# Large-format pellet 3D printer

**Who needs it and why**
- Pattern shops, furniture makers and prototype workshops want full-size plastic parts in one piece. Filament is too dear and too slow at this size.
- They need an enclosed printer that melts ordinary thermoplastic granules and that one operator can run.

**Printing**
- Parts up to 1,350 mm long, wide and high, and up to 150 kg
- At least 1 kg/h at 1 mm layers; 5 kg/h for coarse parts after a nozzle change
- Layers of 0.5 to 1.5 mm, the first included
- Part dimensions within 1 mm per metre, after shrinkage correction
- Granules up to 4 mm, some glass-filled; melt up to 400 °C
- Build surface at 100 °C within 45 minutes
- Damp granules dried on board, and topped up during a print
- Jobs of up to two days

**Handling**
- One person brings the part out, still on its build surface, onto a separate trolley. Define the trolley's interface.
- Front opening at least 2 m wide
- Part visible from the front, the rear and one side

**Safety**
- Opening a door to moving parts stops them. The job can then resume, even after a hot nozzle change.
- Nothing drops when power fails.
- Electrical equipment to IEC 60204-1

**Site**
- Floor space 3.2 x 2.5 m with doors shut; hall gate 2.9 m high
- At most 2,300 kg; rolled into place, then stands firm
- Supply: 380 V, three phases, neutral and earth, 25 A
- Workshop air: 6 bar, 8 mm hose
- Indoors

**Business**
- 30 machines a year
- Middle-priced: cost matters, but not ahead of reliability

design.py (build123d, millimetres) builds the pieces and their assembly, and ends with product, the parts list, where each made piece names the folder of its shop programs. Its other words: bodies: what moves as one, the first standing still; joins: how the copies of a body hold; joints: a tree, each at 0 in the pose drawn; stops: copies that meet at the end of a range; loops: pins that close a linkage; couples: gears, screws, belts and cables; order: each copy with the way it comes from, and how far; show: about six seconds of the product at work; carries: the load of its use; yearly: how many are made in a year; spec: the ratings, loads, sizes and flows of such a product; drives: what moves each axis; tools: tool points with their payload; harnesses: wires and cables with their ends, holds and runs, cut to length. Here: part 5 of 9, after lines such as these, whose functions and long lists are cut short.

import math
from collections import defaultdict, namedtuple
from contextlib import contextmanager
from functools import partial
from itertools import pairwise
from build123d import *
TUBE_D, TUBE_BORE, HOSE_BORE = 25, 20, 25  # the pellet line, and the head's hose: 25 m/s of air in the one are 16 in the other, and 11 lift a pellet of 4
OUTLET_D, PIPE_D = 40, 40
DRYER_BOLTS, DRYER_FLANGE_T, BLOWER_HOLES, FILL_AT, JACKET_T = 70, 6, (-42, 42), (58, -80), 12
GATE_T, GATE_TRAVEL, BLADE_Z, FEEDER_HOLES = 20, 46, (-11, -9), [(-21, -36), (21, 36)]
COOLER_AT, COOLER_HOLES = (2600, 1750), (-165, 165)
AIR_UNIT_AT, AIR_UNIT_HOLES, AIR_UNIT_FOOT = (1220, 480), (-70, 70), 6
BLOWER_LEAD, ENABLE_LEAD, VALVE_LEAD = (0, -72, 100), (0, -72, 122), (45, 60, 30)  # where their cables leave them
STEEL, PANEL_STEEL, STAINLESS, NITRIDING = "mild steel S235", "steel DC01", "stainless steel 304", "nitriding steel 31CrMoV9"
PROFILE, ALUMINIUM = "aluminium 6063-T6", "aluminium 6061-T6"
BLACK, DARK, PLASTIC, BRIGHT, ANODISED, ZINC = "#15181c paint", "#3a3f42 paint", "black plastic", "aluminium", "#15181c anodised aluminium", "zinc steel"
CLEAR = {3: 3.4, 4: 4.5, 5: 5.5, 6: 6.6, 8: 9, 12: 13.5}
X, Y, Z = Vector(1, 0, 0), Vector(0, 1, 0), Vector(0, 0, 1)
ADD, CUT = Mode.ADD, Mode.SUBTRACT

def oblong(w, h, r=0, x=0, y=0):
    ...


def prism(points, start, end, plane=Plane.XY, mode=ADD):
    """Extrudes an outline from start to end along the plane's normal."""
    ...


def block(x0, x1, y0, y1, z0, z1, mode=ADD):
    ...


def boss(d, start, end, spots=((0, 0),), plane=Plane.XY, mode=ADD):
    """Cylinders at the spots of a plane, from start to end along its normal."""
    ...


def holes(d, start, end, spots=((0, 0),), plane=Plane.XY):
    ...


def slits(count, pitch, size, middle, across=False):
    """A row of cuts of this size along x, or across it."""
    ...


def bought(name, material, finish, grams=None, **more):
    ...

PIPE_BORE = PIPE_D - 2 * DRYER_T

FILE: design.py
@bought("hot-air blower 230 V 2000 W with thermocouple, thermal cut-out and a low-voltage enable input", ALUMINIUM, "grey paint", 3200)
def make_dryer_blower():
    with BuildPart() as p:
        prism(oblong(104, 70, 8), 0, 5)
        boss(64, 0, 190)
        boss(160, -36, 36, [(48, 190)], Plane.YZ)
        boss(90, 36, 110, [(48, 190)], Plane.YZ)
        prism(oblong(56, 70, 5, 0, BLOWER_LEAD[2]), 20, -BLOWER_LEAD[1] - 12, Plane.XZ)  # terminal box of heater, cut-out and motor
        boss(16, 20, -BLOWER_LEAD[1], [(0, BLOWER_LEAD[2])], Plane.XZ)
        boss(12, 20, -ENABLE_LEAD[1], [ENABLE_LEAD[::2]], Plane.XZ)
        holes(PIPE_BORE, 0, 190)
        holes(80, -34, 20, [(48, 190)], Plane.YZ)
        slits(6, 10, (6, 7, 54), (-35, 48, 190), True)  # intake guard
        holes(CLEAR[5], 0, 5, [(u, 0) for u in BLOWER_HOLES])
    return p.part


@bought(f"venturi pellet conveyor with screw cuff for spiral hose {TUBE_BORE} x {TUBE_D}, with vibrator, 6 bar", ALUMINIUM, BRIGHT, 900)
def make_venturi_feeder():
    with BuildPart() as p:  # its cuff grips the hose's bared helix, which is so earthed through gate, drum and blower
        prism(oblong(90, 90, 8), -6, 0)
        block(-26, 26, -26, 26, -90, -6)
        boss(32, 0, 80, [(0, -65)], Plane.XZ)
        boss(14, -44, 0, [(0, -65)], Plane.XZ)
        holes(OUTLET_D, -76, 0)
        holes(TUBE_BORE, 0, 80, [(0, -65)], Plane.XZ)
        holes(TUBE_D, 60, 80, [(0, -65)], Plane.XZ)
        holes(8, -44, 0, [(0, -65)], Plane.XZ)
        holes(CLEAR[6], -6, 0, FEEDER_HOLES)
    return p.part


@bought("air unit G1/4: dump valve, filter regulator, gauge and solenoid valve 24 V 3 W", ALUMINIUM, "light grey paint", 900)
def make_air_unit():
    with BuildPart() as p:
        prism(oblong(160, 40, 3), 0, AIR_UNIT_FOOT)
        block(-60, 60, -22, 22, AIR_UNIT_FOOT, 55)
        boss(38, -65, 110, [(0, 30)], Plane.XZ)
        boss(40, 55, 72)
        block(32, 58, 22, 52, 15, 45)  # the valve's coil
        boss(10, -VALVE_LEAD[1], -52, [VALVE_LEAD[::2]], Plane.XZ)
        holes(8, -60, 60, [(0, 30)], Plane.YZ)
        holes(CLEAR[5], 0, AIR_UNIT_FOOT, [(u, 0) for u in AIR_UNIT_HOLES])
    return p.part


@bought("water cooler 230 V 100 W: pump, 6 l tank, radiator, fan and flow switch", PANEL_STEEL, "light grey paint", 9500)
def make_water_cooler():
    with BuildPart() as p:
        prism(oblong(180, 354, 5), 0, 3)
        prism(oblong(200, 300, 8), 3, 320)
        with Locations(*[(100, 0, z) for z in range(80, 260, 20)]):
            Box(8, 200, 8, mode=CUT)
        boss(14, 150, 170, [(-40, 60), (40, 60)], Plane.XZ)
        holes(8, 150, 170, [(-40, 60), (40, 60)], Plane.XZ)
        boss(45, 320, 335, [(40, 90)])
        holes(CLEAR[6], 0, 3, [(0, v) for v in COOLER_HOLES])
    return p.part


# ================================================================ assembly, in the order in which it is built
PLACES, BODIES, JOINS, JOINTS, STOPS, COUPLES, LOOPS, ORDER = defaultdict(list), defaultdict(list, frame=[]), [], [], [], [], [], []
BENCH, HOSTS = [ORDER], []  # the steps being written; the profiles that take slot nuts


def at(point, z=Z, x=None):
    return Location(Plane(Vector(point), x or (X if abs(z.X) < 0.9 else Y), z))


def lay(point, x, y):
    return at(point, x.cross(y), x)


def spot(place, x=0, y=0, z=0):
    return (place * Pos(x, y, z)).position


def heading(place, way=Z):
    return spot(place, *way) - place.position


def numbers(vector):
    return [round(v, 3) + 0 for v in vector]


def copy(name, place, body="frame"):
    PLACES[name].append(place)
    BODIES[body].append(f"{name}-{len(PLACES[name])}")
    return BODIES[body][-1]
